Subject: inspection robot for switch rooms and data halls

Hello,

We hire out test equipment to operators of power distribution rooms and data centres. We now want our own wheeled infrared inspection robot. It should patrol the aisles by itself and take visible and thermal pictures of the cabinets on both sides in one pass. We would need about 100 a year.

The cabinets are up to 2 m tall and the aisles as narrow as 1.3 m, and the robot has to turn round in them. From the middle of such an aisle it must see the cabinet tops at no more than 40 degrees above level; any steeper and shiny doors show us the ceiling. The sensors at the top may weigh 1.5 kg in all.

Hirers are hard on our equipment, and it travels by van. For that it may be 800 mm long, 550 mm wide and 1.4 m high, and weigh 65 kg, so that two people can lift it. Battery and electronics must come out without taking the robot apart.

On a clear floor it should do 1 m/s. It meets ramps of 5 degrees, door sills of 10 mm and floors that are not quite flat, all indoors and dry. It should run six hours on a charge, at an average of 100 W.

People work in these rooms, and sometimes a floor tile is up. The robot must stop before the hole, and stop when its front touches somebody. The emergency stop has to suit ISO 13850.

Our charging docks exist already: 24 V class, 8 A, with two sprung pads 84 mm apart, 235 mm above the floor.

Each robot should cost no more than 9,000 euros to build, including its share of any tooling. We can only promise the first year's order.

Kind regards,
Hire fleet manager

**Design reasoning**

**What the aisle asks for**

The 1.3 m aisle sets the plan: whatever turns on the spot must sweep a circle smaller than that. Cabinet tops at 2 m, seen at 40 degrees or less from 650 mm away, set the height of the upper cameras. The van wants 1.4 m. These two conflict, and that conflict shapes the robot.

**A chassis that turns on its own axle**

Two driven wheels at the front steer by their difference in speed, and two castors follow. Car-type steering would need several moves to turn in 1.3 m. Here the tail corners lie 564 mm from the middle of the axle, so the robot turns in 1.13 m.

Each wheel is a bought gearless hub motor, 200 x 50 mm, with 5 Nm rated, 12 Nm peak and a spring brake of 8 Nm. A geared motor could be smaller, but adds a gearbox, shaft and bearings on each side to wear and mend. At 55 kg a 5-degree ramp takes 55 x 9.81 x sin 5° x 0.1 = 4.7 Nm. Speeding up at 0.5 m/s² adds 2.8 Nm, so each wheel gives 3.7 of its 5 Nm. Both brakes together hold 16 Nm.

For a 10 mm sill, the lever at a 100 mm radius is 43.6 mm. Even with the whole weight on the drive wheels that is 540 N x 0.0436 m = 23.5 Nm, against 24 Nm peak.

**Floors that are not flat**

Four rigidly mounted wheels would leave one in the air, and if it is a drive wheel the robot veers. The castors therefore hang under an 8 mm steel beam that rocks 3 degrees each way on a 12 mm pin. Over their 300 mm spacing that takes up 16 mm. Rubber buffers end the swing.

The frame is a 4 mm steel plate, bent up over the castors, with six posts of 30 mm aluminium profile. A 50 x 15 mm aluminium sill stiffens each side between axle and posts. With 60 % of the weight in front, a wheel brings 162 N over 136 mm: 22 Nm, or 14 MPa at the post's hole. Dropping off a sill may multiply that by about seven, an estimate to be tested: 100 MPa, against a yield of 240 for 6061-T6. Notch and fatigue at the hole are still to be worked out, and may ask for a thicker sill.

**Both sides at once, and 2 m up**

A head that pans needs only one set of cameras, but sees one side at a time and twists its cable. I use fixed panels: one on each side of the column at 934 mm, and one on each 45-degree slope of the head. Each has a visible camera, a thermal camera and a lamp. A fifth panel looks ahead, without thermal.

A fixed head under the 1.4 m limit would have its lenses at about 1.36 m, some 570 mm from the cabinets, and look up 48 degrees at their tops. That fails, so the head must rise. Raised, its lenses stand at 1.63 m and the angle is 33 degrees. The stroke is 400 mm, from 1,270 to 1,670 mm overall.

**Raising the head**

A two-stage telescope would stow lower still, but 1,270 mm already suits the van and a second stage costs a second guide. One 75 mm square aluminium mast slides down over the motor. Its 69 mm inside clears the 57 mm motor mount and leaves a corner for the cable.

A 16 x 5 ball screw at 600 rpm gives 50 mm/s. Mast, head and sensors weigh at most some 6 kg, or 59 N; the drive is rated for 200 N. That takes 200 x 0.005 / (2π x 0.9) = 0.18 Nm from a 1.2 Nm stepper. A ball screw runs back, so a 1 Nm spring brake holds it, where 59 N ask 0.05 Nm. The mast runs on a 15 mm rail, with acetal pads at the column's top.

**The lidar under the column**

A lidar in the nose would be blind astern, where the dock is. On the head it would move with the mast. I put it in a 33 mm slot under the column, which stands on four 14 mm stainless pillars. Three pillars hide 6.9 degrees each. The column's cable duct stands edge on before the fourth and hides 10.3, so 31 degrees are lost.

**People and open floor tiles**

The drive stops from 1 m/s in 0.2 m, which is 2.5 m/s². No bumper of sensible length has that stroke. The bar has 15 mm. From 0.25 m/s the robot would need 0.25² / (2 x 2.5) = 12.5 mm on the level, but about 19 down a 5-degree ramp. It therefore creeps at 0.15 m/s, and runs at 1 m/s only forwards, with 0.6 m seen clear, and never down a ramp: its map must show each one, and it slows before the edge. At either speed the mast must be down. The bar spans all 488 mm of the robot, since one of 430 would leave 29 mm unguarded on each side. Two drop sensors in the chin look at the floor 0.35 m ahead of the drive wheels; stopping takes 0.25 m from the moment they see a hole. A third looks astern.

**A body for 100 a year**

A moulded shell needs large tools, and one promised year of 100 cannot carry them within 9,000 euros. The shell is 2 mm 5052 sheet, laser cut and bent: nine pieces, TIG welded and powder coated as one. That asks for flat facets and straight bends. Hood, tail hatch, chin and column walls are separate, so a dented one is exchanged alone. Posts, sills and mast are sawn stock, and the spine is sawn from an extrusion with a simple die of its own; all are drilled or tapped in jigs. Milling and turning are kept mostly for pieces with fits, such as the axle clamps and bearing housing.

**Power, stop and cables**

A 25.6 V, 30 Ah pack holds 768 Wh, or 7.7 hours at 100 W; with a fifth kept in reserve, 6.1. It lies low, just behind the drive axle. The charging contacts are domed, since the tail leans, and stand 84 mm apart.

The stop button has two contacts. Each opens one of two relays in series and one torque-off input of the wheel drive, so either cuts the drives and lets the brakes close. A yellow ring of 60 mm lies round the button, as ISO 13850 wants yellow behind it and the hood is white.

One network cable also powers the head. It hangs in a drag chain of 48 mm radius and rises inside the mast. Four leads pass the lidar in the duct.

**Building and mending**

The frame is wired in the open, then the welded shell is lowered over it. The lift is built on a bench and bolted to the pillars; its motor legs are screwed down only after the mast has lined the screw up with the rail. Head, column walls, battery and hood follow.

The battery leaves through the hood's opening after two hood screws and four bridge screws, and wheel drive and computer follow the same way. The power board leaves by the tail hatch.

**Check against the brief**

- Length, 800 mm: met, 718 over bumper and dock contacts. Width, 550: met, 488. Height in the van, 1.4 m: met, 1.27.
- Mass, 65 kg: met at an estimated 55, to be weighed; outriggers and all else still to be added may take 10.
- Turning in 1.3 m: met, 1.13.
- Tops at 40 degrees or less: met, 33 with the mast raised.
- Both sides in one pass: partly missed. In a 1.3 m aisle a band near 1.3 m stays unseen in the thermal picture, even with the mast down, unless the lenses cover about 71 degrees upright, and even then the lowest 0.5 m is missed. With the mast raised the band is 0.4 m taller. Lenses that wide and a further thermal camera low on each side are needed, with pictures at both mast heights.
- Top sensors, 1.5 kg: met, 0.35 with lamps, sonars and hub.
- 1 m/s: met at 95 rpm, under the conditions above. Ramp: met, even at 65 kg: a steady climb takes 2.8 of 5 Nm a wheel, before rolling drag. Sill: met on torque, to be tested; 65 kg with 60 % in front asks 383 N x 0.0436 m = 16.7 of 24 Nm. Then the castors ask 255 N x 33.9 / 52.5 x 0.1 m = 16.5 Nm; the test must show that the tyres' grip reaches 0.48.
- Uneven floor: met up to 16 mm between the castors.
- Six hours: met by calculation for a new pack, 6.1 with a fifth in reserve. Aged to 600 Wh it lasts six only without reserve, and must be exchanged.
- Open tiles: missed in turns, otherwise to be tested. A 5-degree descent leaves 1.645 m/s²: from 1 m/s, 0.304 + 0.05 = 0.354 m, past the sensors' 0.35. Full speed is therefore barred there, and from the creep the robot needs 0.0068 + 0.0075 = 0.014 m. Turning swings the castors over floor that no sensor watches; drop sensors beside the tail must be added.
- Touch stop: partly met. The bar spans the full 488 mm, and down a 5-degree ramp braking takes 0.15² / (2 x 1.645) = 7 of its 15 mm. The switch uses up to 1.75, which leaves 40 ms for the drive's reaction, to be tested. Somebody stepping in within 0.25 m at 1 m/s is still struck; a lower speed near people must be worked out. The bar also guards one height only, and the rest of the front is missed. Soft contact edges must guard nose, column and head; their travel, fixing and leads are to be worked out.
- ISO 13850: missed in height. Two channels and a yellow ground are provided, but at 0.27 m the button sits below the 0.6 m that the standard advises. It must move to a yellow box on the column; the way of its leads through duct and column is to be worked out, and assessment is to be done.
- Dock: met, with domes 84 mm apart that touch at 235 mm, and a feed for 8 A.
- Service: met for battery, drive, computer and board; to be tested for the lidar, which comes out downward through the deck once the battery is out, and for converter and router, whose screws lie under the deck.
- 9,000 euros: not costed. Folded sheet, sawn stock, bought hub motors and the missing pan axis serve it.
- Patrol by itself: not shown. Lidar and computer are drawn; the software is to be written and tried.
- Hard use and van travel: open. Shocks, vibration and lashing are to be worked out, then tested.

One weakness remains. With the mast raised, a sideways push of about 40 N at the top (540 N x 0.127 m / 1.67 m) leans the robot by the rocker's 3 degrees, and about 50 N tips it. The mast is therefore up only while pictures need it, and the drive is barred until it is down again. A push from behind of 56 N (540 N x 0.174 m / 1.67 m) tips it forwards too, and one from ahead of 72 N (540 N x 0.224 m / 1.67 m) tips it backwards when the castors have swung forwards. Before the mast rises, four outriggers must stand on the floor, one out beyond each corner; their reach and mass, and tipping with the mast down, are to be worked out.

Next, as the model below has none of this yet:

1. Draw the contact edges, the stop button's box, the added drop sensors and the outriggers, and test all that keeps people safe; no robot is released before.
2. Complete the thermal view and cost the robot; a trial machine may run without.

design.py (build123d, millimetres) builds the pieces and their assembly, and ends with product, the parts list, where each made piece names the folder of its shop programs. Its other words: bodies: what moves as one, the first standing still; joins: how the copies of a body hold; joints: a tree, each at 0 in the pose drawn; flexible: thin and springy; stops: copies that meet at the end of a range; couples: gears, screws, belts and cables; followers: pushed along until they touch; rolls: how it runs on the floor; springs: their two ends; cables: drawn only; order: each copy with the way it comes from, and how far; show: about six seconds of the product at work; along: threaded on before the wire is fixed; yearly: how many are made in a year; spec: the ratings, loads, sizes and flows of such a product; drives: what moves each axis; tools: tool points with their payload; unit: two parts of one bought reducer or screw. Part 1 of 5:

FILE: design.py
"""Wheeled infrared inspection robot: a sheet-metal chassis on two hub motors and two castors, a tapered column over an
open lidar slot, and a ball-screw mast that lifts the camera head. The front is at -y; the mast stands on x = y = 0."""
import math
from functools import cache

from build123d import *


# Shell, to its inside faces; heights from the floor
SKIN = 2
DECK_Z, DECK_X, DECK_FRONT, DECK_REAR = 343, 204, -94, 254
NOSE_Y, NOSE_X, NOSE_TOP, NOSE_LOW = -364, 171, 249, 203
WAIST_X, WAIST_Z, CORNER_Y = 242, 255, -321
SKIRT_X, SKIRT_Z, SKIRT_FRONT, SKIRT_REAR, STEP_Y = 210, 86, -104, 50, 116
TAIL_Y, TAIL_TOP, TAIL_LOW_Y, TAIL_LOW = 298, 284, 272, 152
CHIN_X, CHIN_Y, CHIN_TOP, ROD_WINDOW = 169, -305, NOSE_LOW - 0.5, (24, 28)
CHIN_FORE = NOSE_Y + 3  # its top edge ends behind the nose, and rises freely when the frame gives
WELL_Z, WELL_Y, WELL_SLOPE, WELL_FOOT, WELL_GAP = 208, -102, 62, 89, 0.5  # liners close the wheel wells against the chin's cheeks
SEAL, SEAL_SQUEEZED = (9, 3), 2  # foam tape between the base plate and the liner that closes the shell's rear half
DROP_X, DROP_Z, DROP_PORT = 150, 120, 12  # drop sensors in the chin, behind the bumper
FLANGE = 19  # lips of skirt and chin on the base plate
SEAM = 0.15  # half the gap where two flanges of one sheet meet
SKIRT_SCREW_X, SKIRT_SCREW_Y, CHIN_SCREW_X, CHIN_SCREW_Y = 199, (-85, 10), (-140, 0, 140), -293
STOP_Y, PANEL_THREAD = -316, 22
RANGE_WINDOW, RANGE_Z = (32, 18), 227
SONAR_CAN, SONAR_PITCH, SONAR_ALONG, SONAR_Z = 16, 24, 38, 228
BEACON_XY, BEACON_D, BEACON_BASE, BEACON_H = (159, 207), 70, 16, 41
HANDLE_X, HANDLE_PITCH, HANDLE_H, HANDLE_D, HANDLE_R = 172, 112, 54, 19, 16
HOOD_GAP, LEDGE, STAY, STAY_Y, STAY_STUDS, STAY_SLOT = 0.5, 14, (24, 40, 93), 10, 24, 7  # the hood lifts off for service
HATCH, HATCH_WINDOW, HATCH_SCREW_X, HATCH_SCREW_Y = (436, 100), (396, 64), (-208, -70, 70, 208), 42  # service hatch in the tail
TAIL_UNITS_Z, FAN_X, SWITCH_X, RELEASE_X, CHARGE_X, ANTENNA_X, SPEAKER_X, ANTENNA = 234, 160, 113, 81, -84, -120, -168, (40, 12)  # its fittings
FAN, FAN_T, FAN_PITCH, SPEAKER, SPEAKER_PITCH = 60, 15, 50, 52, 42
DOCK_PLATE, DOCK_WINDOW, DOCK_PITCH, DOCK_SCREWS = (130, 56, 20), (34, 32, 5), 84, (114, 40)  # the rear drop sensor looks through it
CONTACT_D, CONTACT_H, CONTACT_DOME = 28, 12, 40  # domed, as the tail leans; they stand 12 further out than the main switch

# Running gear
WHEEL_D, WHEEL_W, HUB_D, TRACK_X, AXLE_Y = 200, 50, 120, 211, -214
AXLE_D, AXLE_FLATS, AXLE_END = 16, 14, 118  # hub motor's shaft
CLAMP, CLAMP_X, CLAMP_PITCH = (46, 60, 15.9), 145, (24, 26)  # M6 bolts close to the shaft, tightened to 8 N m
DOWEL, DOWEL_PITCH = (6, 24), 46  # two in each clamp set the wheel's toe
DOWEL_SLOT = (7.5, DOWEL[0] + 0.03)  # one dowel stands in a slot, which takes up the error in their pitch
CASTOR_X, CASTOR_Y = 150, 222
BEAM_T, PIVOT_Z, PIN_D, ROCK = 8, 177, 12, 3  # rocker
PIVOT_BLOCK, LUG, PIVOT_SCREWS, ROCKER_BUFFER_X = (50, 40, 27), (50, 14, 27), 36, 88
BEAM_ACCESS = 12  # a driver passes the beam to the rear screws of the board's carrier
BRONZE_BUSH, END_PLAY = (12, 18, 12, 24, 3), 0.2  # bore, outside, length, flange and its thickness
BUFFER_D, BUFFER_LONG, BUFFER_SHORT = 15, 25, 8

# Bumper
BUMPER, BUMPER_R, BUMPER_Y, BUMPER_Z, ROD_X, ROD_D = (488, 15, 22), 4, -379, 154, 124, 13  # the bar leads the nose by 28
BUMPER_TRAVEL, ROD_COLLAR, ROD_STEP, ROD_SLIDE, ROD_STUD = 15, (22, 8), (12.3, 8), 12, 8.5
ROD_BUFFER = (12, 17, 16)  # bore, outside and length of an elastic end stop, which gives 4 more
GUIDE, GUIDE_Y, GUIDE_SCREWS, SPRING_SEAT = (36, 32, 85), -267, 18, (23, 2)
GUIDE_SLOT, GUIDE_THROAT = (19, ROD_SLIDE + 0.1), (13.6, 6)  # struck at one end, the bumper skews 4.2 degrees; these let it skew 6
SPRING_D, SPRING_WIRE, SPRING_COILS, SPRING_FREE, SPRING_FITTED = 22, 1.5, 4, 45, ROD_BUFFER[2] + BUMPER_TRAVEL  # 21 to 44 N each
YOKE, PLUNGER_PRESSED, SETTING_OUT = (310, 20, 3), 1.75, 2  # two setting screws hold the switches closed until the bar is struck

# Frame
BASE_T, FLOOR_Z, BASE_X, RAMP_Y, REAR_FLOOR_Z, BASE_REAR = 4, 84, 208, 30, 197, 268
NOTCH_FRONT, NOTCH_REAR = RAMP_Y - 10, SKIRT_REAR + 4  # the lower bend is notched for the skirt's lip
SILL, SILL_Y, WELL_R = (50, 15), (-287, 13), 6  # a bar under each side ties bumper guide and axle clamp to both long posts
PLATE, TOP_X, TOP_REAR = 8, 186, 182
POST, POST_SLOT, LONG_POSTS, SHORT_POSTS = 30, 8, (140, (-78, -5)), (105, 165)  # 30 x 30 slot-8 profile
BATTERY, BATTERY_Y, STRAP = (220, 186, 130), -90, (140, 25, 22, 2)  # its carrying strap: length, width, rise, thickness
TRAY_T, TRAY_LIP, TRAY_PLAY, TRAY_STUDS = 1.5, 22, 2, (180, 150)
BRIDGE_Y, BRIDGE_W, BRIDGE_FOOT, BRIDGE_SCREWS = -153, 50, 21, 28  # under the hood's opening, and screwed from above
PAD, PAD_SQUEEZED, PAD_PITCH = (50, 44, 5), 3.5, 160
BOARD, BOARD_Y, BOARD_SCREWS, BOARD_LIFT = (170, 120, 1.6), 196, (160, 76), 12  # on the rear floor, its fuses toward the tail hatch
BOARD_CARRIER, CARRIER_SCREWS = (176, 96, 2), (110, 60)  # screwed from below; it comes out through the tail with the board on it
STUD_NOTCH = 8  # the carrier's edges clear the studs of the rocker's buffers
PLUG_ROW = -53
BOARD_PLUGS = {"battery": (-64, 26), "switch": (-36, 28), "wheels": (56, 8), "lift": (19, 50), "converter": (-10, 50), "dock": (-76, -3), "charger": (-76, -16),
               "release": (75, 22), "beacon": (77, 6), "fan": (77, -6), "drop rear": (77, -20),
               **{name: (x, PLUG_ROW) for name, x in (("air", 66), ("bumper left", 54), ("drop left", 43), ("range", 29), ("sonar left", 14), ("computer", 0),
                                                      ("control", -19), ("sonar right", -39), ("stop", -52), ("drop right", -64), ("bumper right", -75))}}

# Plinth, lidar slot and column
PLINTH, PLINTH_Z, SPACER_PITCH = 190, 405, (110, 60)
PILLAR_D, PILLAR_PITCH = 14, 164
PILLAR_THREAD, PILLAR_END, PILLAR_FLATS, PILLAR_FLATS_Z = 10, 21, (12, 14), 28  # a spanner holds it while its nuts are tightened to 20 N m
DUCT, DUCT_OUT, DUCT_ANGLE = (25, 15, 1.5), 93.5, 135  # edge on to the lidar, before the right rear pillar; the column's leads pass with their plugs on
DUCT_BUSH_L, DUCT_BUSH_WALL, DUCT_BUSH_FLANGE, DUCT_BUSH_MOUTH, DUCT_BUSH_PLAY = PLATE + 6, 0.8, 1.5, 1.2, 0.2
LIDAR_BASE, LIDAR_D, LIDAR_H, LIDAR_SCREWS, LIDAR_COUNTERBORE = (76, 76, 18), 64, 28, 60, (6.5, 6)
COVER, COLUMN_Z, COLUMN_TOP, FOOT_W, TOP_W, CAP_T = 1.5, 440, 1050, 190, 148, 3
RETURN_X, BACK_W, BACK_SCREW_X, CAP_SCREWS = 54, 136, 61, (126, 90)  # back of the column
ANGLE, ANGLE_Z, ANGLE_SCREW_Z = 18, (24, 578), (44, 301, 558)  # the column's right side screws to an angle
PANEL, FRONT_PANEL, PANEL_T, CARRIER_T = (126, 90), (84, 94), 3, 4
LENS_X, FRONT_LENS_X, FRONT_LAMP_X, LAMP_WINDOW, LENS_D, THERMAL_D = 38, 14, -18, (15, 50), 12, 15
SIDE_PANEL_Z, FRONT_PANEL_Z = 934, 535

# Mast and lift
MAST, MAST_WALL, MAST_R, HEAD_Z = 75, 3, 4, 1300
LIFT_DOWN, LIFT_UP, LEAD = 160, 240, 5
SPINE_WEB, SPINE_FLANGE, SPINE_GAP, SPINE_FRONT, SPINE_SCREW_Y, COLLAR_SCREW_Y = 7, 12, 80, 30, (38, 60), (46, 62)
RAIL, RAIL_PITCH, RAIL_HOLES, BLOCK, BLOCK_H, BLOCK_HOLES = (15, 10, 570), 40, 14, (32, 12, 42), 16, (25, 20)  # miniature rail 15
CARRIAGE, BLOCK_PITCH, MAST_SCREW_X, MAST_SCREW_Z = (74, 8, 158), 114, 26, (45, 85)
LIFT_BUFFER, FLAG, FLAG_T, FLAG_X, FLAG_Z, FLAG_SCREWS = (29, 46), (18, 20, 12), 1.5, -36, 12, (11.5, 10)
LIMIT, LIMIT_Y, LIMIT_GAP, LIMIT_EARLY = (8, 22), 51, 1.5, 2  # a steel flag trips each switch just before the buffers
MOTOR, MOTOR_L, BRAKE_L, ENCODER_L, MOTOR_PITCH, MOTOR_PILOT, MOTOR_Z = 56.4, 56, 29, 21, 47.14, 38.1, 555  # NEMA 23 face
MAST_NOTCH, LOWER_BUFFER_Y = (44, 24, 5), 41.5  # the lowered mast straddles the motor's plugs
MOUNT, MOUNT_H, MOUNT_BORE, LEG_T, LEG_W, LEG_FOOT, LEG_SCREWS, LEG_SCREW_X, LEG_SCREW_Z = 57, 49, 28, 2.5, 44, 52, 26, 45, 22
COUPLING, COUPLING_Z, SET_SCREW_Z = (25, 30), 7, (5, 25)
HOUSING_D, HOUSING_H, HOUSING_PCD, HOUSING_BORE, SPIGOT, BEARING_CAP_T = 46, 19, 37, 24, 2, 4
NUT_SPACER = (12, 17, 5)  # the lock nut stands clear of the housing, where a hook spanner takes it
FIXED_BEARING, TOP_BEARING, HUB_BEARING = (12, 28, 8), (10, 26, 8), (17, 35, 10)  # 7001, 6000 and 6003
SCREW_D, SCREW_L, JOURNAL_L, DRIVE_END, NUT_D, NUT_L, NUT_FLANGE, NUT_PCD, NUT_RUNOUT = 16, 475, 30, (10, 15), 28, 50, (48, 10), 38, 13  # 1605 screw
PLUG, PLUG_H, PLUG_CORNER, PLUG_SCREWS, STEADY, STEADY_H = 68.7, 25, 18, 22, 68.4, 12
GUIDE_PAD, PAD_PLAY, PAD_SCREWS, COLLAR_HOLE, WIPER_T = (36, 16, 14), 0.3, 20, 84, 3
CHAIN_END, CHAIN_SCREWS, CHAIN_R, CHAIN_Z, MAST_CHAIN_Z, ANCHOR_T = (30, 20, 18), 18, 48, 805, 119, 3
BRACKET_T, BRACKET_FOOT, BRACKET_SCREW_X = 2.5, 21, 13  # an angle on the mast holds the chain's moving end with its pins along y
CABLE_CORNER, CABLE_WAY = -26, 16  # an RJ45 plug passes
DRIVER_Z, UNIT_Y = 550, 49  # lift drive and network switch on the spine

# Head
HEAD_W, HEAD_D, HEAD_SIDE, HEAD_H, HEAD_FLOOR, HEAD_SONAR_Z = 244, 150, 50, 130, 3, 22
HEAD_LIP, HEAD_SCREWS = 17, (221, 110)

# Fits and details
POST_THREAD, BLOCK_COUNTERBORE = (8, 22), (6.5, 3.4)
CLAMP_GROOVE = (AXLE_D + 0.1, CLAMP[2] - (WHEEL_D / 2 - FLOOR_Z - AXLE_FLATS / 2))  # two halves grip the flats, and meet 0.2 later if overtightened
PIN_TURNED, PIN_CHAMFER, PIN_CLIP_SLOT = PIN_D - 0.04, 0.8, 1.1  # with grooves for DIN 471 12 x 1
ROD_TURNED, ROD_RELIEF, ROD_TOMMY, BAR_THREAD = ROD_SLIDE - 0.2, (4.6, 2), 3.5, ROD_STUD + 1.1
CONTACT_STUD, CONTACT_SHANK, CONTACT_FLATS = DOCK_PLATE[2] + 15, (10, 14), 8
CONTACT_POCKET = (CONTACT_SHANK[0] + 4.5, CONTACT_FLATS + 0.2, CONTACT_SHANK[1] + 0.5)  # it holds the flats against turning
CONTACT_WASHER, CONTACT_AIR = (6.4, 18, 1.6), 5  # ISO 7093 M6: 2 N m on the nut puts 8 MPa on the acetal; its gap to the hatch
BARREL, STOP_TRAVEL, RELEASE_TRAVEL, CONTACTS = 13, 4, 3, (30, 38, 32)  # panel switches
PAD_HOLE, PAD_COUNTERBORE, PAD_LEAD_IN = 4.8, (8.6, 2.6), 1  # oversize holes: a pad is set against the mast, then tightened from above
WIPER_SQUEEZE, BEARING_PROUD, PILLAR_CHAMFER = 0.7, 0.3, 1
MOTOR_RECESS, SPIGOT_D = (MOTOR_PILOT + 0.05, 2.5), MOUNT_BORE - 0.04  # the recess takes the pilot of NEMA 23
PLUG_BORE, STEADY_BORE = NUT_D + 0.05, TOP_BEARING[1] - 4
CABLE_SLOT, CABLE_SLOT_Z, CHAIN_FLOOR, CHAIN_MIDDLE, GROMMET = (14, 34, 5), MAST_CHAIN_Z + 42, 3, 10, (5.5, CABLE_WAY, 4.5, 22, 1.5)
PILLAR_L, SPACER_L = COLUMN_Z - DECK_Z, PLINTH_Z - DECK_Z - SKIN

# Cases of bought units: length between the ears, width, height, screw; thickness of the ears, by their screw.
EAR = {3: 2.5, 4: 3.5}
DRIVE_CASE, COMPUTER_CASE, CONVERTER_CASE, ROUTER_CASE = (97, 150, 32, 4), (100, 150, 35, 4), (74, 60, 30, 4), (80, 62, 26, 4)
RAMP_SCREWS, RAMP_THREAD = (60, 50), (4, 8)  # drive and computer have no ears, but four threads in their backs
AIR_CASE, DROP_CASE, RANGE_CASE, SONAR_CASE = (44, 36, 24, 4), (24, 18, 10, 3), (36, 22, 14, 3), (44, 20, 12, 3)
DRIVER_CASE, NETWORK_CASE, HUB_CASE = (112, 36, 30, 4), (96, 36, 28, 4), (70, 50, 18, 3)
CAMERA_CASE, THERMAL_CASE, LAMP_CASE = (30, 30, 18, 3), (30, 28, 20, 3), (54, 20, 18, 3)

# Swivel castor 125, with its standard top plate
CASTOR_D = 125  # wheel diameter
CASTOR_W = 37  # tread width
CASTOR_H = 155  # total height, floor to plate top
CASTOR_PL = 100  # plate length
CASTOR_PW = 85  # plate width
CASTOR_PT = 3  # plate thickness
CASTOR_HX = 80  # bolt holes apart, along the plate's length
CASTOR_HY = 60  # bolt holes apart, along its width
CASTOR_HOLE = 9  # bolt hole
CASTOR_OFF = 38  # axle behind the swivel axis
CASTOR_HUB = 44  # hub length, between the fork's legs
CASTOR_AXLE = 10  # axle bolt
CASTOR_T = 3  # fork sheet thickness
CASTOR_RACE = 64  # diameter of the swivel bearing
CASTOR_RH = 11  # height of the swivel bearing

# Microswitch V3
MICROSWITCH_L = 27.8  # body length
MICROSWITCH_H = 15.9  # body height
MICROSWITCH_T = 10.3  # body thickness
MICROSWITCH_HOLE = 3.1  # mounting holes
MICROSWITCH_HX = 22.2  # holes' distance along the body
MICROSWITCH_HY = 10.3  # holes' distance across the body
MICROSWITCH_PLUNGER = 6.3  # plunger's place along the body, from its middle
MICROSWITCH_FREE = 10.75  # plunger's top above the body's middle, free
MICROSWITCH_TAB = 4.8  # width of the push-on terminals
MICROSWITCH_TAB_T = 0.5  # terminals' thickness
MICROSWITCH_TAB_L = 8  # terminals' length

# Crimp ring terminal M6
RING_HOLE = 6.4  # hole in the ring
RING_B = 11.6  # ring's outer diameter
RING_T = 0.75  # ring thickness
RING_F = 11  # from the stud's axis to the sleeve
RING_H = 10  # sleeve length
RING_BARREL = 3.3  # barrel's outer diameter
RING_BARRELL = 4.8  # barrel length
RING_SLEEVE = 4.3  # sleeve diameter before crimping

# Circlips DIN 471, 12 x 1 and 10 x 1
PIN_CLIP_T = 1  # ring thickness
PIN_CLIP_LUG = 3.3  # height of the lugs, across the ring
PIN_CLIP_B = 1.8  # ring's width opposite the gap
PIN_CLIP_HOLE = 1.7  # plier holes
PIN_CLIP_WIDE = 3.4  # width of a lug, along the ring
PIN_CLIP_GROOVE = 11.5  # groove diameter
PIN_CLIP_GAP = 3.3  # gap between the lugs, fitted
SCREW_CLIP_T = 1  # ring thickness
SCREW_CLIP_LUG = 3.3  # height of the lugs, across the ring
SCREW_CLIP_B = 1.8  # ring's width opposite the gap
SCREW_CLIP_HOLE = 1.5  # plier holes
SCREW_CLIP_WIDE = 3.0  # width of a lug, along the ring
SCREW_CLIP_GROOVE = 9.6  # groove diameter
SCREW_CLIP_GAP = 2.4  # gap between the lugs, fitted

# ISO metric threads: pitch, clearance hole; heads: diameter, height, key; nuts: flats, height; clinch nuts: shank, body, height
PITCH, CLEAR = {3: 0.5, 4: 0.7, 5: 0.8, 6: 1, 8: 1.25}, {3: 3.4, 4: 4.5, 5: 5.5, 6: 6.6, 8: 9}
CAP_HEAD = {3: (5.5, 3, 2.5), 4: (7, 4, 3), 5: (8.5, 5, 4), 6: (10, 6, 5), 8: (13, 8, 6)}
BUTTON_HEAD = {3: (5.7, 1.65, 2), 4: (7.6, 2.2, 2.5), 5: (9.5, 2.75, 3)}
SUNK_HEAD = {3: (6.72, 1.86, 2), 4: (8.96, 2.48, 2.5), 6: (13.44, 3.72, 4), 8: (17.92, 4.96, 5)}
NUT, THIN_NUT, NYLON_COLLAR = {3: (5.5, 2.4), 5: (8, 4.7), 6: (10, 5.2), 10: (16, 8.4)}, {8: (13, 4)}, {6: (9.4, 1.8), 10: (15, 3)}
CLINCH = {3: (4.2, 6.3, 1.5), 4: (5.4, 7.9, 2), 5: (6.4, 8.7, 2)}

X, Y, Z = Vector(1, 0, 0), Vector(0, 1, 0), Vector(0, 0, 1)
LOW, HIGH = (Align.CENTER, Align.CENTER, Align.MIN), (Align.CENTER, Align.CENTER, Align.MAX)
FLIP, SIDES = Rot(180, 0, 0), (1, -1)


def at(point, way=Z, across=None):
    """A place whose z points that way, and whose x points across."""
    return Plane(point, x_dir=across, z_dir=way).location


def square(dx, dy=None, z=0):
    return [Pos(sx * dx / 2, sy * (dx if dy is None else dy) / 2, z) for sx in SIDES for sy in SIDES]


def pair(dx, z=0):
    return [Pos(s * dx / 2, 0, z) for s in SIDES]


def on(frames, spots, then=Location()):
    """Every spot in every frame."""
    return [frame * spot * then for frame in (frames if isinstance(frames, list) else [frames]) for spot in spots]


def ears(case, z=0):
    return pair(case[0] + 3.5 * case[3], z)


def flank(x0, z0, x1, z1):
    """Where a slanted face stands at a height."""
    return lambda z: x0 + (x1 - x0) * (z - z0) / (z1 - z0)


def mirrored(corners):
    return [(-x, y, z) for x, y, z in corners]


def both_sides(corners):
    return corners + mirrored(corners)[::-1]


# Corners of the shell, on the robot's left (+x)
side_x, shoulder_x = flank(SKIRT_X, SKIRT_Z, WAIST_X, WAIST_Z), flank(WAIST_X, WAIST_Z, DECK_X, DECK_Z)
hood_y, tail_y = flank(NOSE_Y, NOSE_TOP, DECK_FRONT, DECK_Z), flank(TAIL_LOW_Y, TAIL_LOW, TAIL_Y, TAIL_TOP)
corner_y, chin_y = flank(NOSE_Y, NOSE_X, CORNER_Y, WAIST_X), flank(CHIN_Y, SKIRT_Z, CHIN_FORE, CHIN_TOP)
HOOD_TIP_Z = flank(*(v for z in (NOSE_TOP, DECK_Z) for v in (z, hood_y(z) - corner_y(shoulder_x(z)))))(0)  # hood, shoulder and corner meet
DECK_FORE, DECK_AFT = (DECK_X, DECK_FRONT, DECK_Z), (DECK_X, DECK_REAR, DECK_Z)
BROW, LIP = (NOSE_X, NOSE_Y, NOSE_TOP), (NOSE_X, NOSE_Y, NOSE_LOW)
HOOD_TIP, ARCH_FORE = (shoulder_x(HOOD_TIP_Z), hood_y(HOOD_TIP_Z), HOOD_TIP_Z), (side_x(NOSE_LOW), corner_y(side_x(NOSE_LOW)), NOSE_LOW)
WAIST_FORE, WAIST_AFT = (WAIST_X, CORNER_Y, WAIST_Z), (WAIST_X, tail_y(WAIST_Z), WAIST_Z)
TAIL_TIP, TAIL_FOOT = (shoulder_x(TAIL_TOP), TAIL_Y, TAIL_TOP), (side_x(TAIL_LOW), TAIL_LOW_Y, TAIL_LOW)

# Seats on the inside of the shell, z outward
STOP_SEAT = at((0, STOP_Y, flank(NOSE_TOP, NOSE_Y, DECK_Z, DECK_FRONT)(STOP_Y)), (0, NOSE_TOP - DECK_Z, DECK_FRONT - NOSE_Y), X)
STAY_SEATS = [STOP_SEAT * Pos(s * CHIN_X, STAY_Y) * Rot(0, 0, 90 - 90 * s) for s in SIDES]
STAY_HOLES, STAY_SCREW = [Pos(10 - STAY[0], s * STAY_STUDS / 2) for s in SIDES], at((0, 0, 10 - STAY[2]), X, Z)
HATCH_SEAT = at((0, tail_y(TAIL_UNITS_Z), TAIL_UNITS_Z), (0, TAIL_TOP - TAIL_LOW, TAIL_LOW_Y - TAIL_Y), X) * Pos(0, 0, SKIN)
HATCH_HOLES = [HATCH_SEAT * Pos(x, s * HATCH_SCREW_Y) for x in HATCH_SCREW_X for s in SIDES]
FAN_SEAT, SWITCH_SEAT, RELEASE_SEAT, CHARGE_SEAT, ANTENNA_SEAT, SPEAKER_SEAT = (
    HATCH_SEAT * Pos(x, 0) for x in (FAN_X, SWITCH_X, RELEASE_X, CHARGE_X, ANTENNA_X, SPEAKER_X))
CHIN_OUT = (0, SKIRT_Z - CHIN_TOP, CHIN_FORE - CHIN_Y)
# The chin aims its two sensors 26 degrees down, at the floor 0.35 m ahead of the wheels; their fields cover both tracks. The third looks astern.
DROP_SEATS = [seat * Rot(0, 0, 90) for seat in (*on(at((0, chin_y(DROP_Z), DROP_Z), CHIN_OUT, X), pair(2 * DROP_X)), HATCH_SEAT)]
BEACON_SEAT, RANGE_SEAT = Pos(*BEACON_XY, DECK_Z), at((0, NOSE_Y, RANGE_Z), -Y, X)
CORNER_WAYS = [Vector(s * (WAIST_X - NOSE_X), CORNER_Y - NOSE_Y).normalized() for s in SIDES]
CORNER_SEATS = [at(Vector(s * NOSE_X, NOSE_Y, SONAR_Z) + way * SONAR_ALONG, way.cross(Z) * s, way * s) for s, way in zip(SIDES, CORNER_WAYS)]
HANDLE_FEET = square(2 * HANDLE_X, HANDLE_PITCH)
SKIRT_NUTS = [Pos(s * SKIRT_SCREW_X, y, SKIRT_Z) for s in SIDES for y in SKIRT_SCREW_Y]
CHIN_NUTS = [Pos(x, CHIN_SCREW_Y, SKIRT_Z) for x in CHIN_SCREW_X]

# Seats on the frame
AXLE_Z, TOP_Z, RAMP_TOP_Y = WHEEL_D / 2, DECK_Z - PLATE, RAMP_Y + REAR_FLOOR_Z - FLOOR_Z
RAMP = at((0, (RAMP_Y + RAMP_TOP_Y) / 2, (FLOOR_Z + REAR_FLOOR_Z) / 2), (0, -1, 1), X)
DRIVE_SEAT, COMPUTER_SEAT = (RAMP * Pos(x, 0) * Rot(0, 0, 90) for x in (-82, 82))
CONVERTER_SEAT, ROUTER_SEAT = (Pos(x, 198, REAR_FLOOR_Z) * Rot(0, 0, 90) for x in (-165, 165))
AIR_SEAT = Pos(0, -245, FLOOR_Z) * Rot(0, 0, 90)
RAMP_HOLES = on([DRIVE_SEAT, COMPUTER_SEAT], square(*RAMP_SCREWS))
CHASSIS_UNITS = [(CONVERTER_SEAT, CONVERTER_CASE), (ROUTER_SEAT, ROUTER_CASE), (AIR_SEAT, AIR_CASE)]
CLAMP_SEATS, GUIDE_SEATS = on(Pos(0, AXLE_Y, FLOOR_Z), pair(2 * CLAMP_X)), on(Pos(0, GUIDE_Y, FLOOR_Z), pair(2 * ROD_X))
GUIDE_FEET, DOWELS = ([Pos(0, s * pitch / 2) for s in SIDES] for pitch in (GUIDE_SCREWS, DOWEL_PITCH))
LONG_POST_SEATS = [Pos(s * LONG_POSTS[0], y, FLOOR_Z) for s in SIDES for y in LONG_POSTS[1]]
SHORT_POST_SEATS = on(Pos(0, SHORT_POSTS[1], REAR_FLOOR_Z), pair(2 * SHORT_POSTS[0]))
POST_TOPS = [Pos(seat.position.X, seat.position.Y) for seat in LONG_POST_SEATS + SHORT_POST_SEATS]
LUG_Y = PIVOT_BLOCK[1] / 2 + BRONZE_BUSH[4] + END_PLAY + LUG[1] / 2
LUG_SEATS = [Pos(0, CASTOR_Y + s * LUG_Y, REAR_FLOOR_Z - BASE_T) for s in SIDES]
ROCKER_BUFFERS = on(Pos(0, CASTOR_Y, REAR_FLOOR_Z - BASE_T), pair(2 * ROCKER_BUFFER_X))
CLIP_Y, PIN_L = LUG_Y + LUG[1] / 2, 2 * LUG_Y + LUG[1] + 8
TRAY_SEAT, BRIDGE_SEAT = Pos(0, BATTERY_Y, FLOOR_Z), Pos(0, BRIDGE_Y, FLOOR_Z)
BRIDGE_X, BRIDGE_H = BATTERY[0] / 2 + TRAY_PLAY + TRAY_T + 1, TRAY_T + BATTERY[2] + PAD_SQUEEZED
BRIDGE_FEET = square(2 * (BRIDGE_X + BRIDGE_FOOT - 8), BRIDGE_SCREWS)
SILL_SEATS = [Pos(s * LONG_POSTS[0], 0, FLOOR_Z - BASE_T - SILL[1] / 2) * Rot(0, 90 - 90 * s, 0) for s in SIDES]  # the right one lies turned over
CARRIER_SEAT, BOARD_SEAT = (Pos(0, BOARD_Y, REAR_FLOOR_Z + z) for z in (0, BOARD_LIFT))
CARRIER_HOLES = on(CARRIER_SEAT, square(*CARRIER_SCREWS))
BOARD_HOLES = square(*BOARD_SCREWS) + [Pos(0, s * BOARD_SCREWS[1] / 2) for s in SIDES]
ROD_L = GUIDE_Y + GUIDE[1] / 2 - BUMPER_Y
ROD_NECK = ROD_L - GUIDE[1] + SPRING_SEAT[1] - SPRING_FITTED
MICRO_SEAT = at((-GUIDE[0] / 2, GUIDE[1] / 2 - SETTING_OUT - MICROSWITCH_FREE + PLUNGER_PRESSED, BUMPER_Z - FLOOR_Z - MICROSWITCH_PLUNGER), -X, Z)
MICRO_SCREWS = [Pos(s * MICROSWITCH_HX / 2, -s * MICROSWITCH_HY / 2) for s in SIDES]
MICRO_HOLES = on(MICRO_SEAT, MICRO_SCREWS) + on(MICRO_SEAT, MICRO_SCREWS, Pos(0, 0, -GUIDE[0]) * FLIP)  # each switch stands outboard, clear of the battery's way
SETTINGS = pair(2 * ROD_X + GUIDE[0] + MICROSWITCH_T, YOKE[2])

# Heights and seats in the column
FOOT_Z, COLLAR_Z, COVER_H = COLUMN_Z + PLATE, COLUMN_TOP - CAP_T - PLATE, COLUMN_TOP - CAP_T - COLUMN_Z - 0.2
cover_x = flank(FOOT_W / 2 - COVER, 0, TOP_W / 2 - COVER, COVER_H)
TAPER = (FOOT_W - TOP_W) / 2 / COVER_H
COLUMN, DUCT_SEAT = Pos(0, 0, COLUMN_Z), Rot(0, 0, DUCT_ANGLE) * Pos(DUCT_OUT, 0)
SIDE_SEATS = [at((s * cover_x(SIDE_PANEL_Z - COLUMN_Z), 0, SIDE_PANEL_Z - COLUMN_Z), (s, 0, TAPER), (-s * TAPER, 0, 1)) for s in SIDES]
FRONT_SEAT = at((0, -cover_x(FRONT_PANEL_Z - COLUMN_Z), FRONT_PANEL_Z - COLUMN_Z), (0, -1, TAPER), (0, TAPER, 1))
BACK_Z = (PLATE / 2, COVER_H / 3, 2 * COVER_H / 3, COLLAR_Z - COLUMN_Z + PLATE / 2)
BACK_SEATS = [at((s * BACK_SCREW_X, cover_x(z), z), (0, 1, TAPER), X) for z in BACK_Z for s in SIDES]
ANGLE_SEATS = [at((-cover_x(z), COVER + ANGLE - 7 - cover_x(z), z), (-1, 0, TAPER), Y) for z in ANGLE_SCREW_Z]
MAST_Z = FOOT_Z + BUFFER_SHORT + LIFT_DOWN
MAST_L, SPINE_L = HEAD_Z - MAST_Z, COLLAR_Z - FOOT_Z
WEB_Y, SPINE_X = MAST / 2 + CARRIAGE[1] + BLOCK_H, SPINE_GAP / 2 + SPINE_FLANGE
SPINE, RAIL_Z = Pos(0, 0, FOOT_Z), 4 + RAIL[2] / 2
SPINE_FEET, SPINE_TOPS = ([Pos(s * (SPINE_X - SPINE_FLANGE / 2), y) for s in SIDES for y in ys] for ys in (SPINE_SCREW_Y, COLLAR_SCREW_Y))
RAIL_SEATS = [at((0, WEB_Y, RAIL_Z + (k - (RAIL_HOLES - 1) / 2) * RAIL_PITCH), -Y, X) for k in range(RAIL_HOLES)]
FLAG_SEAT, FLAG_HOLES = at((FLAG_X, MAST / 2 + CARRIAGE[1], FLAG_Z), Y, X), [Pos(FLAG_SCREWS[0], s * FLAG_SCREWS[1] / 2) for s in SIDES]
LIMIT_SEATS = [at((-SPINE_X, LIMIT_Y, MAST_Z - FOOT_Z + FLAG_Z + s * (lift + FLAG[1] / 2 - LIMIT_EARLY)), -X, Z) for s, lift in ((-1, LIFT_DOWN), (1, LIFT_UP))]
DRIVER_SEAT, NETWORK_SEAT = (at((s * SPINE_X, UNIT_Y, DRIVER_Z - FOOT_Z), X * s, Z) for s in (-1, 1))
ANCHOR_SEAT, CHAIN_Y = at((SPINE_X, 0, CHAIN_Z - FOOT_Z), X, Y), -(MAST + CHAIN_END[1]) / 2 - 2 * BRACKET_T
ANCHOR_SCREWS = [Pos(y, 0) for y in SPINE_SCREW_Y]
CHAIN_X = SPINE_X + ANCHOR_T + CHAIN_MIDDLE
BRACKET_SEAT = at((CHAIN_X - 2 * CHAIN_R + CHAIN_MIDDLE, -MAST / 2, MAST_CHAIN_Z), -Y, X)
BRACKET_END, BRACKET_HOLES = at((0, 0, -CHAIN_Y - MAST / 2), -X, Y), [Pos(BRACKET_SCREW_X, s * CHAIN_SCREWS / 2) for s in SIDES]
MAST_SCREW_SEATS = [at((s * MAST_SCREW_X, MAST / 2, z), -Y, X) for s in SIDES for z in MAST_SCREW_Z]
BLOCK_SEATS = [at((0, MAST / 2 + CARRIAGE[1], (CARRIAGE[2] + s * BLOCK_PITCH) / 2), -Y, X) for s in SIDES]
SCREW_Z = MOTOR_Z + MOUNT_H + HOUSING_H
NUT_Z = SCREW_Z + NUT_RUNOUT + NUT_FLANGE[1] + LIFT_DOWN
NUT_HOLES, HOUSING_HOLES = square(NUT_PCD / math.sqrt(2)), square(HOUSING_PCD / math.sqrt(2))
PLUG_Z = (NUT_Z - MAST_Z, MAST_L - PLUG_H)
PLUG_SIDES = [at((s * MAST / 2, t * PLUG_SCREWS / 2, PLUG_H / 2), X * s, Y) for s in SIDES for t in SIDES]
LEG_FEET = square(2 * LEG_SCREW_X, LEG_SCREWS)
LEG_SEATS = [at((s * MOUNT / 2, t * LEG_SCREWS / 2, LEG_SCREW_Z), X * s, Y) for s in SIDES for t in SIDES]
SET_SCREW_SEATS = [at((0, 0, z), -Y, X) for z in SET_SCREW_Z]
PAD_SEATS = [Rot(0, 0, a) * Pos(0, (MAST + GUIDE_PAD[1]) / 2 + PAD_PLAY) for a in (0, 90, 180, 270)]
PAD_HOLES, LIFT_BUFFERS = on(Pos(0, 2), pair(PAD_SCREWS)), on(Pos(0, LIFT_BUFFER[1]), pair(2 * LIFT_BUFFER[0]))
LOWER_BUFFERS = on(Pos(0, LOWER_BUFFER_Y), pair(2 * LIFT_BUFFER[0]))

# Inside of the head, from its underside
HEAD = Pos(0, 0, HEAD_Z)
HEAD_X, HEAD_Y, HEAD_LIP_Z = HEAD_W / 2 - COVER, HEAD_D / 2 - COVER, HEAD_FLOOR + COVER
EAVE_Z, RIDGE_Z = HEAD_SIDE - COVER * math.tan(math.radians(22.5)), HEAD_H - COVER
RIDGE_X = HEAD_X - (RIDGE_Z - EAVE_Z)  # the roof slopes at 45 degrees
ROOF_SEATS = [at((s * (HEAD_X + RIDGE_X) / 2, 0, (EAVE_Z + RIDGE_Z) / 2), (s, 0, 1), -Y) for s in SIDES]
EAVE_SEATS = [at((s * HEAD_X, 0, HEAD_SONAR_Z), X * s, Y * s) for s in SIDES]
GABLES = [at((0, s * HEAD_Y, 0), Y * s, X * -s) for s in SIDES]
HUB_SEAT = at((0, 0, RIDGE_Z), -Z, Y)  # under the ridge: the hood comes off with its wiring, on one plug

# What a sensor panel carries: its case, and its place on the carrier's back
MODULE_BACK = Pos(0, 0, -CARRIER_T)
CAMERA_SEAT, THERMAL_SEAT, LAMP_SEAT, FRONT_CAMERA_SEAT, FRONT_LAMP_SEAT = (
    MODULE_BACK * at((x, 0, 0), -Z, Y) for x in (LENS_X, -LENS_X, 0, FRONT_LENS_X, FRONT_LAMP_X))
MODULE_UNITS = [(CAMERA_SEAT, CAMERA_CASE), (THERMAL_SEAT, THERMAL_CASE), (LAMP_SEAT, LAMP_CASE)]
FRONT_UNITS = [(FRONT_CAMERA_SEAT, CAMERA_CASE), (FRONT_LAMP_SEAT, LAMP_CASE)]


def panel_studs(size):
    return square(size[0] + 11, size[1] - 30)


def fixings(units, heads=False):
    """The screw holes of bought units, under their ears or on top."""
    return [seat * ear for seat, case in units for ear in ears(case, EAR[case[3]] * heads)]


# Features

def turned(*profile):
    """A body of revolution about z, from its (radius, z) outline."""
    with BuildPart(mode=Mode.PRIVATE) as body:
        with BuildSketch(Plane.XZ):
            Polygon(*profile, align=None)
        revolve(axis=Axis.Z)
    return body.part


def sink(tool, places):
    with Locations(*places):
        add(tool, mode=Mode.SUBTRACT)


def drill(places, d, depth):
    """Plain holes, from each place down its z."""
    sink(turned((0, 0), (d / 2, 0), (d / 2, -depth), (0, -depth)), places)


def tap(places, d, depth):
    """Blind threads, with the core hole three pitches deeper and the drill's point."""
    core, floor = (d - PITCH[d]) / 2, depth + 3 * PITCH[d]
    sink(turned((0, 0), (d / 2, 0), (d / 2, -depth), (core, -depth), (core, -floor), (0, -floor - 0.6 * core)), places)


def countersink(places, d, depth):
    head, hole = SUNK_HEAD[d][0] / 2, CLEAR[d] / 2
    sink(turned((0, 0), (head, 0), (hole, hole - head), (hole, -depth), (0, -depth)), places)


def seat_bore(place, d, depth, lead=0.5, through=True):
    """A bore with a lead-in at each open end."""
    far = [(d / 2, lead - depth), (d / 2 + lead, -depth)] if through else [(d / 2, -depth)]
    sink(turned((0, 0), (d / 2 + lead, 0), (d / 2, -lead), *far, (0, -depth)), [place])


def window(places, length, width, depth, radius=1):
    with BuildPart(mode=Mode.PRIVATE) as tool:
        with BuildSketch():
            RectangleRounded(length, width, radius)
        extrude(amount=-depth)
    sink(tool.part, places)


def plate(length, width, thickness, radius=2):
    with BuildPart(mode=Mode.PRIVATE) as blank:
        with BuildSketch():
            RectangleRounded(length, width, radius)
        extrude(amount=thickness)
    return blank.part


def folded(facets, t):
    """Sheet, bent to an inside radius of one thickness wherever a facet shares a side with an earlier one. The metal lies on
    the side from which the first facet runs anticlockwise. Flanges that meet leave a seam."""
    def sides(corners):
        return list(zip(corners, corners[1:] + corners[:1]))

    facets, folds = [[Vector(p) for p in facet] for facet in facets], []
    for j, facet in enumerate(facets[1:], 1):
        i, a, side = next((i, a, s) for i in range(j) for a, s in enumerate(sides(facets[i])) if s in sides(facet) or s[::-1] in sides(facet))
        if side in sides(facet):
            facet.reverse()
        folds.append((i, a, j, sides(facet).index(side[::-1])))
    normals = [sum((p.cross(q) for p, q in sides(facet)), Vector()).normalized() for facet in facets]
    setbacks = [[SEAM if any(side[::-1] in sides(other) for other in facets) else 0 for side in sides(facet)] for facet in facets]
    bends = []
    for i, a, j, b in folds:
        start, end = sides(facets[i])[a]
        along, angle = (end - start).normalized(), normals[i].get_angle(normals[j])
        outward = normals[i].cross(normals[j]).dot(along) > 0
        setbacks[i][a] = setbacks[j][b] = (t if outward else 2 * t) * math.tan(math.radians(angle / 2))
        bends.append((along, angle, outward))
    flats = []
    for facet, normal, back in zip(facets, normals, setbacks):
        inward, flat = [normal.cross(q - p).normalized() for p, q in sides(facet)], []
        for k, corner in enumerate(facet):
            c = inward[k - 1].dot(inward[k])
            flat.append(corner + (inward[k - 1] * (back[k - 1] - back[k] * c) + inward[k] * (back[k] - back[k - 1] * c)) / (1 - c * c))
        flats.append(flat)
    with BuildPart(mode=Mode.PRIVATE) as sheet:
        for flat, normal in zip(flats, normals):
            extrude(Face(Wire.make_polygon(flat)), amount=t, dir=normal)
        for (i, a, j, b), (along, angle, outward) in zip(folds, bends):
            (p, q), (s, r), up = sides(flats[i])[a], sides(flats[j])[b], normals[i] * t
            start, end = p + along * max((r - p).dot(along), 0), q + along * min((s - q).dot(along), 0)
            section = Face(Wire.make_polygon([start, end, end + up, start + up]))
            revolve(section, Axis(start - up, along) if outward else Axis(start + up * 2, -along), angle)
    return sheet.part


def strips(profile, half, along=Y):
    """Facets of a section that is bent one way only: (across, z) corners, reaching half to each side."""
    points = [(X if along == Y else Y) * u + Z * z for u, z in profile]
    return [[p - along * half, q - along * half, q + along * half, p + along * half] for p, q in zip(points, points[1:])]


def sonar_ports(seats, t):
    drill(on(seats, pair(SONAR_PITCH, t)), SONAR_CAN + 0.5, t)
    drill(on(seats, ears(SONAR_CASE, t)), 3, t)


def drop_ports(seats):
    drill(on(seats, [Pos(0, 0, SKIN)]), DROP_PORT, SKIN)
    drill(on(seats, ears(DROP_CASE, SKIN)), 3, SKIN)


def duct_port(z, depth, through):
    """An opening that the duct passes through, or one of the size of its inside."""
    more = 0.6 if through else -2 * DUCT[2]
    window([DUCT_SEAT * Pos(0, 0, z)], DUCT[0] + more, DUCT[1] + more, depth, 2)


def panel_ports(seats, size):
    window(on(seats, [Pos(0, 0, COVER)]), size[0] + 0.6, size[1] + 0.6, COVER)
    drill(on(seats, panel_studs(size), Pos(0, 0, COVER)), 3, COVER)


# Shell: five sheets, three liners and the hood's ledge, TIG welded along their corners and powder coated as one; hood and tail hatch are screwed on

@cache
def make_shell_top():
    shoulder = [DECK_FORE, HOOD_TIP, WAIST_FORE, WAIST_AFT, TAIL_TIP, DECK_AFT]
    deck = Pos(0, 0, DECK_Z + SKIN)
    with BuildPart() as top:
        add(folded([both_sides([DECK_FORE, DECK_AFT]), both_sides([DECK_AFT, TAIL_TIP]), shoulder, mirrored(shoulder)], SKIN))
        drill([BEACON_SEAT * Pos(0, 0, SKIN)], PANEL_THREAD + 0.3, SKIN)
        drill(on(deck, HANDLE_FEET), CLEAR[8], SKIN)
        drill(on(deck, square(PILLAR_PITCH)), PILLAR_D + 1, SKIN)
        drill(on(deck, square(*SPACER_PITCH)), CLEAR[4], SKIN)
        window([deck], LIDAR_BASE[0] + 8, LIDAR_BASE[1] + 8, SKIN, 6)  # the lidar comes out downward
        duct_port(DECK_Z + SKIN, SKIN, True)
    return top.part


def hood_outline(inset, radius):
    with BuildSketch(mode=Mode.PRIVATE) as outline:
        Polygon(*[tuple((STOP_SEAT.inverse() * Pos(corner)).position)[:2] for corner in both_sides([BROW, HOOD_TIP, DECK_FORE])], align=None)
        offset(amount=-inset, kind=Kind.INTERSECTION)
        fillet(outline.vertices(), radius)
    return outline.sketch


@cache
def make_hood():
    top = Pos(0, 0, SKIN)
    with BuildPart() as hood:
        extrude(hood_outline(HOOD_GAP, 1), amount=SKIN)
        drill([top], PANEL_THREAD + 0.3, SKIN)  # 22.3 panel hole of IEC 60947-5-1
        drill(on(STOP_SEAT.inverse(), on(STAY_SEATS, STAY_HOLES), top), 3, SKIN)
    return hood.part


@cache
def make_hood_ledge():
    """The hood lies on it, and it stiffens nose and shoulders."""
    with BuildPart() as ledge:
        extrude(hood_outline(0.1, 5), amount=-SKIN)
        extrude(hood_outline(LEDGE, 5), amount=-SKIN, mode=Mode.SUBTRACT)
    return ledge.part


@cache
def make_hood_stay():
    """Hangs from the hood; its screw is reached in the wheel arch."""
    with BuildPart() as stay:
        add(folded(strips([(-STAY[0], -SKIN), (-SKIN, -SKIN), (-SKIN, -STAY[2])], STAY[1] / 2), SKIN))
        drill(STAY_HOLES, CLEAR[3], SKIN)
        drill([STAY_SCREW], CLINCH[4][0], SKIN)
    return stay.part


def shell_side():
    arch = math.hypot(NOSE_LOW - AXLE_Z, side_x(NOSE_LOW) - side_x(AXLE_Z))
    skirt = [(SKIRT_X, SKIRT_FRONT, SKIRT_Z), (SKIRT_X, SKIRT_REAR, SKIRT_Z)]
    wall = [*skirt, (side_x(TAIL_LOW), STEP_Y, TAIL_LOW), TAIL_FOOT, WAIST_AFT, WAIST_FORE, ARCH_FORE,
            (side_x(NOSE_LOW), SKIRT_FRONT - arch, NOSE_LOW), (side_x(AXLE_Z), SKIRT_FRONT, AXLE_Z)]
    lip = [*skirt, (SKIRT_X - FLANGE, SKIRT_REAR, SKIRT_Z), (SKIRT_X - FLANGE, SKIRT_FRONT, SKIRT_Z)]
    with BuildPart(mode=Mode.PRIVATE) as side:
        add(folded([wall, lip], SKIN))
        with BuildSketch(Plane((side_x(AXLE_Z), SKIRT_FRONT - arch, AXLE_Z), Y, (WAIST_Z - SKIRT_Z, 0, SKIRT_X - WAIST_X))):  # wheel arch
            Circle(arch)
            Rectangle(WHEEL_D, WHEEL_D, align=Align.MIN, mode=Mode.INTERSECT)
        extrude(amount=2 * SKIN, both=True, mode=Mode.SUBTRACT)
        drill(SKIRT_NUTS[:2], CLINCH[4][0], SKIN)
    return side.part


@cache
def make_left_side():
    with BuildPart() as side:
        add(shell_side())
    return side.part


@cache
def make_right_side():
    with BuildPart() as side:
        add(shell_side())
        mirror(about=Plane.YZ, mode=Mode.REPLACE)
    return side.part


def well_liner():
    """Roof and rear wall of a wheel well, from the chin's cheek to side and nose."""
    inner, tip = CHIN_X + SKIN + WELL_GAP, side_x(WELL_Z) - 0.1
    folds = [[(inner, y, z), (side_x(z) - 0.1, y, z)] for y, z in ((WELL_Y - WELL_SLOPE, WELL_Z), (WELL_Y, WELL_Z - WELL_SLOPE), (WELL_Y, WELL_FOOT))]
    roof = [(inner, corner_y(inner) + 0.2, WELL_Z), (tip, corner_y(tip) + 0.2, WELL_Z), *folds[0][::-1]]
    return folded([roof, folds[0] + folds[1][::-1], folds[1] + folds[2][::-1]], SKIN)


@cache
def make_left_liner():
    with BuildPart() as liner:
        add(well_liner())
    return liner.part


@cache
def make_right_liner():
    with BuildPart() as liner:
        add(well_liner())
        mirror(about=Plane.YZ, mode=Mode.REPLACE)
    return liner.part


def rear_border(gap, out_x, out_y, foot_y):
    """Facets of a border that lies a gap above the base plate: round the rear floor's edge, then down each side of the ramp."""
    z, ahead = REAR_FLOOR_Z + gap, RAMP_Y - FLOOR_Z - gap * math.sqrt(2)
    in_x, in_y, foot_z = BASE_X - SEAL[0], BASE_REAR - SEAL[0], foot_y - ahead
    crest = [(in_x, z + ahead, z), (out_x(z), z + ahead, z)]
    leg = [*crest, (out_x(foot_z), foot_y, foot_z), (SKIRT_X - FLANGE, foot_y, foot_z)]
    return [both_sides([(in_x, in_y, z), *crest, (out_x(z), out_y, z)]), leg, mirrored(leg)]


@cache
def make_rear_liner():
    """Closes the bay against the castors, from the base plate to sides and tail; its feet come down to the skirt's lips."""
    facets = rear_border(SEAL_SQUEEZED, lambda z: side_x(z) - 0.1, tail_y(REAR_FLOOR_Z + SEAL_SQUEEZED) - 0.1, SKIRT_REAR)
    toe, sole = side_x(WELL_FOOT) - 0.1, SKIRT_Z + 2 * SEAM
    foot = [*facets[1][2:], (SKIRT_X - FLANGE, SKIRT_REAR, sole), (toe - WELL_FOOT + sole, SKIRT_REAR, sole), (toe, SKIRT_REAR, WELL_FOOT)]
    with BuildPart() as liner:
        add(folded([*facets, foot, mirrored(foot)], SKIN))
    return liner.part


@cache
def make_floor_seal():
    foot_z = FLOOR_Z + NOTCH_REAR - RAMP_Y
    with BuildPart() as tape:
        add(folded(rear_border(0, flank(SKIRT_X - FLANGE + SEAL[0], foot_z, BASE_X, REAR_FLOOR_Z), BASE_REAR, NOTCH_REAR), SEAL[1]))
    return tape.part


@cache
def make_nose():
    corner = [LIP, ARCH_FORE, WAIST_FORE, HOOD_TIP, BROW]
    with BuildPart() as nose:
        add(folded([both_sides([LIP, BROW]), corner, mirrored(corner)], SKIN))
        sonar_ports(CORNER_SEATS, SKIN)
        window([RANGE_SEAT * Pos(0, 0, SKIN)], RANGE_WINDOW[0] + 0.6, RANGE_WINDOW[1] + 0.6, SKIN, 2)
        drill(on(RANGE_SEAT, ears(RANGE_CASE, SKIN)), 3, SKIN)
    return nose.part

@cache
def make_tail():
    with BuildPart() as tail:
        add(folded([both_sides([TAIL_TIP, WAIST_AFT, TAIL_FOOT])], SKIN))
        window([HATCH_SEAT], *HATCH_WINDOW, SKIN, 4)
        drill(HATCH_HOLES, CLINCH[4][0], SKIN)
    return tail.part


HATCH_STUDS = {"fan": on(FAN_SEAT, square(FAN_PITCH)), "speaker": on(SPEAKER_SEAT, square(SPEAKER_PITCH))}


@cache
def make_tail_hatch():
    out = Pos(0, 0, SKIN)
    with BuildPart() as hatch:
        with Locations(HATCH_SEAT):
            add(plate(*HATCH, SKIN, 5))
        drill(on(HATCH_HOLES, [out]), CLEAR[4], SKIN)
        drill(on([SWITCH_SEAT, RELEASE_SEAT, CHARGE_SEAT, ANTENNA_SEAT], [out]), PANEL_THREAD + 0.3, SKIN)
        drill(on(HATCH_SEAT, pair(DOCK_PITCH, SKIN)), CONTACT_WASHER[1] + 2 * CONTACT_AIR, SKIN)
        drill(on(HATCH_SEAT, square(*DOCK_SCREWS, SKIN)), CLEAR[4], SKIN)
        drop_ports(DROP_SEATS[2:])
        drill([stud * out for studs in HATCH_STUDS.values() for stud in studs], 3, SKIN)
        window(on(FAN_SEAT, [Pos(0, 7 * k, SKIN) for k in range(-3, 4)]), 40, 4, SKIN, 1.5)  # air outlet
        window(on(SPEAKER_SEAT, [Pos(0, 7 * k, SKIN) for k in range(-2, 3)]), 32, 4, SKIN, 1.5)  # sound outlet
    return hatch.part


@cache
def make_chin():
    high, low, top, rear = (CHIN_X, CHIN_FORE, CHIN_TOP), (CHIN_X, CHIN_Y, SKIRT_Z), WELL_Z + SKIN, WELL_Y + SKIN
    cheek = [high, low, (CHIN_X, rear, SKIRT_Z), (CHIN_X, rear, top), (CHIN_X, NOSE_Y + top - CHIN_TOP, top)]
    lip = both_sides([low, (CHIN_X - 3, CHIN_Y + FLANGE, SKIRT_Z)])
    with BuildPart() as chin:
        add(folded([both_sides([low, high]), lip, cheek, mirrored(cheek)], SKIN))
        face = at((0, chin_y(BUMPER_Z), BUMPER_Z), CHIN_OUT, X)
        window(on(face * Pos(0, 0.5, SKIN + 1), pair(2 * ROD_X)), *ROD_WINDOW, SKIN + 2, ROD_WINDOW[0] / 2 - 0.5)
        drop_ports(DROP_SEATS[:2])
        window([at((s * (CHIN_X + SKIN), AXLE_Y, SKIRT_Z), X * s, Y) for s in SIDES], 24, 54, SKIN, 11)  # over the axles
        window(on(STAY_SEATS, [STAY_SCREW], Pos(0, 0, SKIN)), STAY_SLOT, CLEAR[4], SKIN, 2)
        drill(CHIN_NUTS, CLINCH[4][0], SKIN)
    return chin.part


# Frame

@cache
def make_base_plate():
    neck, fore, aft = SKIRT_X - FLANGE - 1, NOTCH_FRONT, NOTCH_REAR
    fold, crest = (neck, RAMP_Y, FLOOR_Z), (BASE_X, RAMP_TOP_Y, REAR_FLOOR_Z)
    floor = [fold, (neck, fore, FLOOR_Z), (BASE_X, fore, FLOOR_Z), (BASE_X, SKIRT_FRONT, FLOOR_Z), (NOSE_X, SKIRT_FRONT, FLOOR_Z), (NOSE_X, CHIN_Y, FLOOR_Z)]
    ramp = [fold, (neck, aft, FLOOR_Z + aft - RAMP_Y), (BASE_X, aft, FLOOR_Z + aft - RAMP_Y), crest]
    up, down = Pos(0, 0, BASE_T), Pos(0, 0, -SKIN)
    with BuildPart() as base:
        add(folded([both_sides(floor), both_sides(ramp), both_sides([crest, (BASE_X, BASE_REAR, REAR_FLOOR_Z)])], BASE_T))
        fillet([base.edges().filter_by(Axis.Z).sort_by_distance((s * NOSE_X, SKIRT_FRONT, FLOOR_Z))[0] for s in SIDES], WELL_R)
        drill(LONG_POST_SEATS + SHORT_POST_SEATS, CLEAR[8], BASE_T)
        drill(on(CLAMP_SEATS, square(*CLAMP_PITCH)) + on(GUIDE_SEATS, GUIDE_FEET) + on(LUG_SEATS, pair(PIVOT_SCREWS), up), CLEAR[6], BASE_T)
        drill(on(CLAMP_SEATS, DOWELS), DOWEL[0], BASE_T)
        drill(on(SKIRT_NUTS + CHIN_NUTS, [down]) + RAMP_HOLES + CARRIER_HOLES, CLEAR[4], BASE_T)
        drill(fixings(CHASSIS_UNITS) + on(ROCKER_BUFFERS, [up]), 4, BASE_T)
        drill(on(BRIDGE_SEAT, BRIDGE_FEET), 5, BASE_T)
        drill(on(TRAY_SEAT, square(*TRAY_STUDS)), CLEAR[3], BASE_T)
        window([AIR_SEAT * Pos(5, AIR_CASE[1] / 2 + 10)], 28, 10, BASE_T, 4.5)  # room air reaches the sensor before anything warms it
        drill(on(Pos(0, -HANDLE_PITCH / 2, FLOOR_Z), pair(2 * HANDLE_X)), 18, BASE_T)  # a driver reaches the handles' screws; air comes in
        window(on(RAMP * Pos(0, (HANDLE_PITCH / 2 - RAMP.position.Y) * math.sqrt(2) - BASE_T / 2), pair(2 * HANDLE_X)), 18, 32, BASE_T, 8.5)
    return base.part


@cache
def make_sill():
    """The screws of guide, clamp and posts draw it against the base plate; those of the battery's bridge end in it."""
    def under(places):
        return [Pos(place.position.X - LONG_POSTS[0], place.position.Y, SILL[1] / 2) for place in places]

    with BuildPart() as sill:
        with Locations((0, sum(SILL_Y) / 2)):
            Box(SILL[0], SILL_Y[1] - SILL_Y[0], SILL[1])
        drill(under(LONG_POST_SEATS[:2]), CLEAR[8], SILL[1])
        drill(under(on(CLAMP_SEATS[0], square(*CLAMP_PITCH)) + on(GUIDE_SEATS[0], GUIDE_FEET) + on(BRIDGE_SEAT, BRIDGE_FEET[:2])), CLEAR[6], SILL[1])
    return sill.part


def post_section():
    half = POST / 2
    with BuildSketch(mode=Mode.PRIVATE) as section:
        RectangleRounded(POST, POST, 2)
        with PolarLocations(0, 4):
            Polygon((half + 1, POST_SLOT / 2), (half - 2.2, POST_SLOT / 2), (half - 2.2, 8), (half - 4.8, 8), (half - 8.5, 4.3),
                    (half - 8.5, -4.3), (half - 4.8, -8), (half - 2.2, -8), (half - 2.2, -POST_SLOT / 2), (half + 1, -POST_SLOT / 2),
                    align=None, mode=Mode.SUBTRACT)
        Circle(3.4, mode=Mode.SUBTRACT)  # core of an M8 thread
    return section.sketch


def post(length):
    with BuildPart(mode=Mode.PRIVATE) as bar:
        extrude(post_section(), amount=length)
        drill([FLIP, Pos(0, 0, length)], *POST_THREAD)
    return bar.part


@cache
def make_long_post():
    return post(TOP_Z - FLOOR_Z)


@cache
def make_short_post():
    return post(TOP_Z - REAR_FLOOR_Z)


@cache
def make_top_plate():
    top, waist = Pos(0, 0, PLATE), HANDLE_PITCH / 2 + 24
    with BuildPart() as deck:
        with BuildSketch() as outline:
            Polygon(*[p[:2] for p in both_sides([(TOP_X, DECK_FRONT + 1, 0), (TOP_X, waist, 0), (SHORT_POSTS[0] + 18, TOP_REAR, 0)])], align=None)
            fillet(outline.vertices(), 6)
        extrude(amount=PLATE)
        window([top], 84, 110, PLATE, 12)
        window([Pos(0, 135, PLATE)], 160, 56, PLATE, 12)
        duct_port(PLATE, PLATE, False)
        countersink(on(top, POST_TOPS), 8, PLATE)
        drill(on(top, HANDLE_FEET), CLEAR[8], PLATE)
        drill(on(top, square(PILLAR_PITCH)), PILLAR_THREAD + 0.2, PLATE)
        drill(on(top, square(*SPACER_PITCH)), 4, PLATE)
    return deck.part


@cache
def make_axle_clamp():
    with BuildPart() as clamp:
        add(plate(*CLAMP, 3))
        with Locations((0, 0, CLAMP[2])):
            Box(CLAMP[0], *CLAMP_GROOVE, align=HIGH, mode=Mode.SUBTRACT)
        drill(square(*CLAMP_PITCH, CLAMP[2]), CLEAR[6], CLAMP[2])
        hole, slot = on(Pos(0, 0, CLAMP[2]), DOWELS)
        drill([hole], DOWEL[0], CLAMP[2])
        with BuildSketch(slot):
            SlotOverall(*DOWEL_SLOT, rotation=90)
        extrude(amount=-CLAMP[2], mode=Mode.SUBTRACT)
    return clamp.part
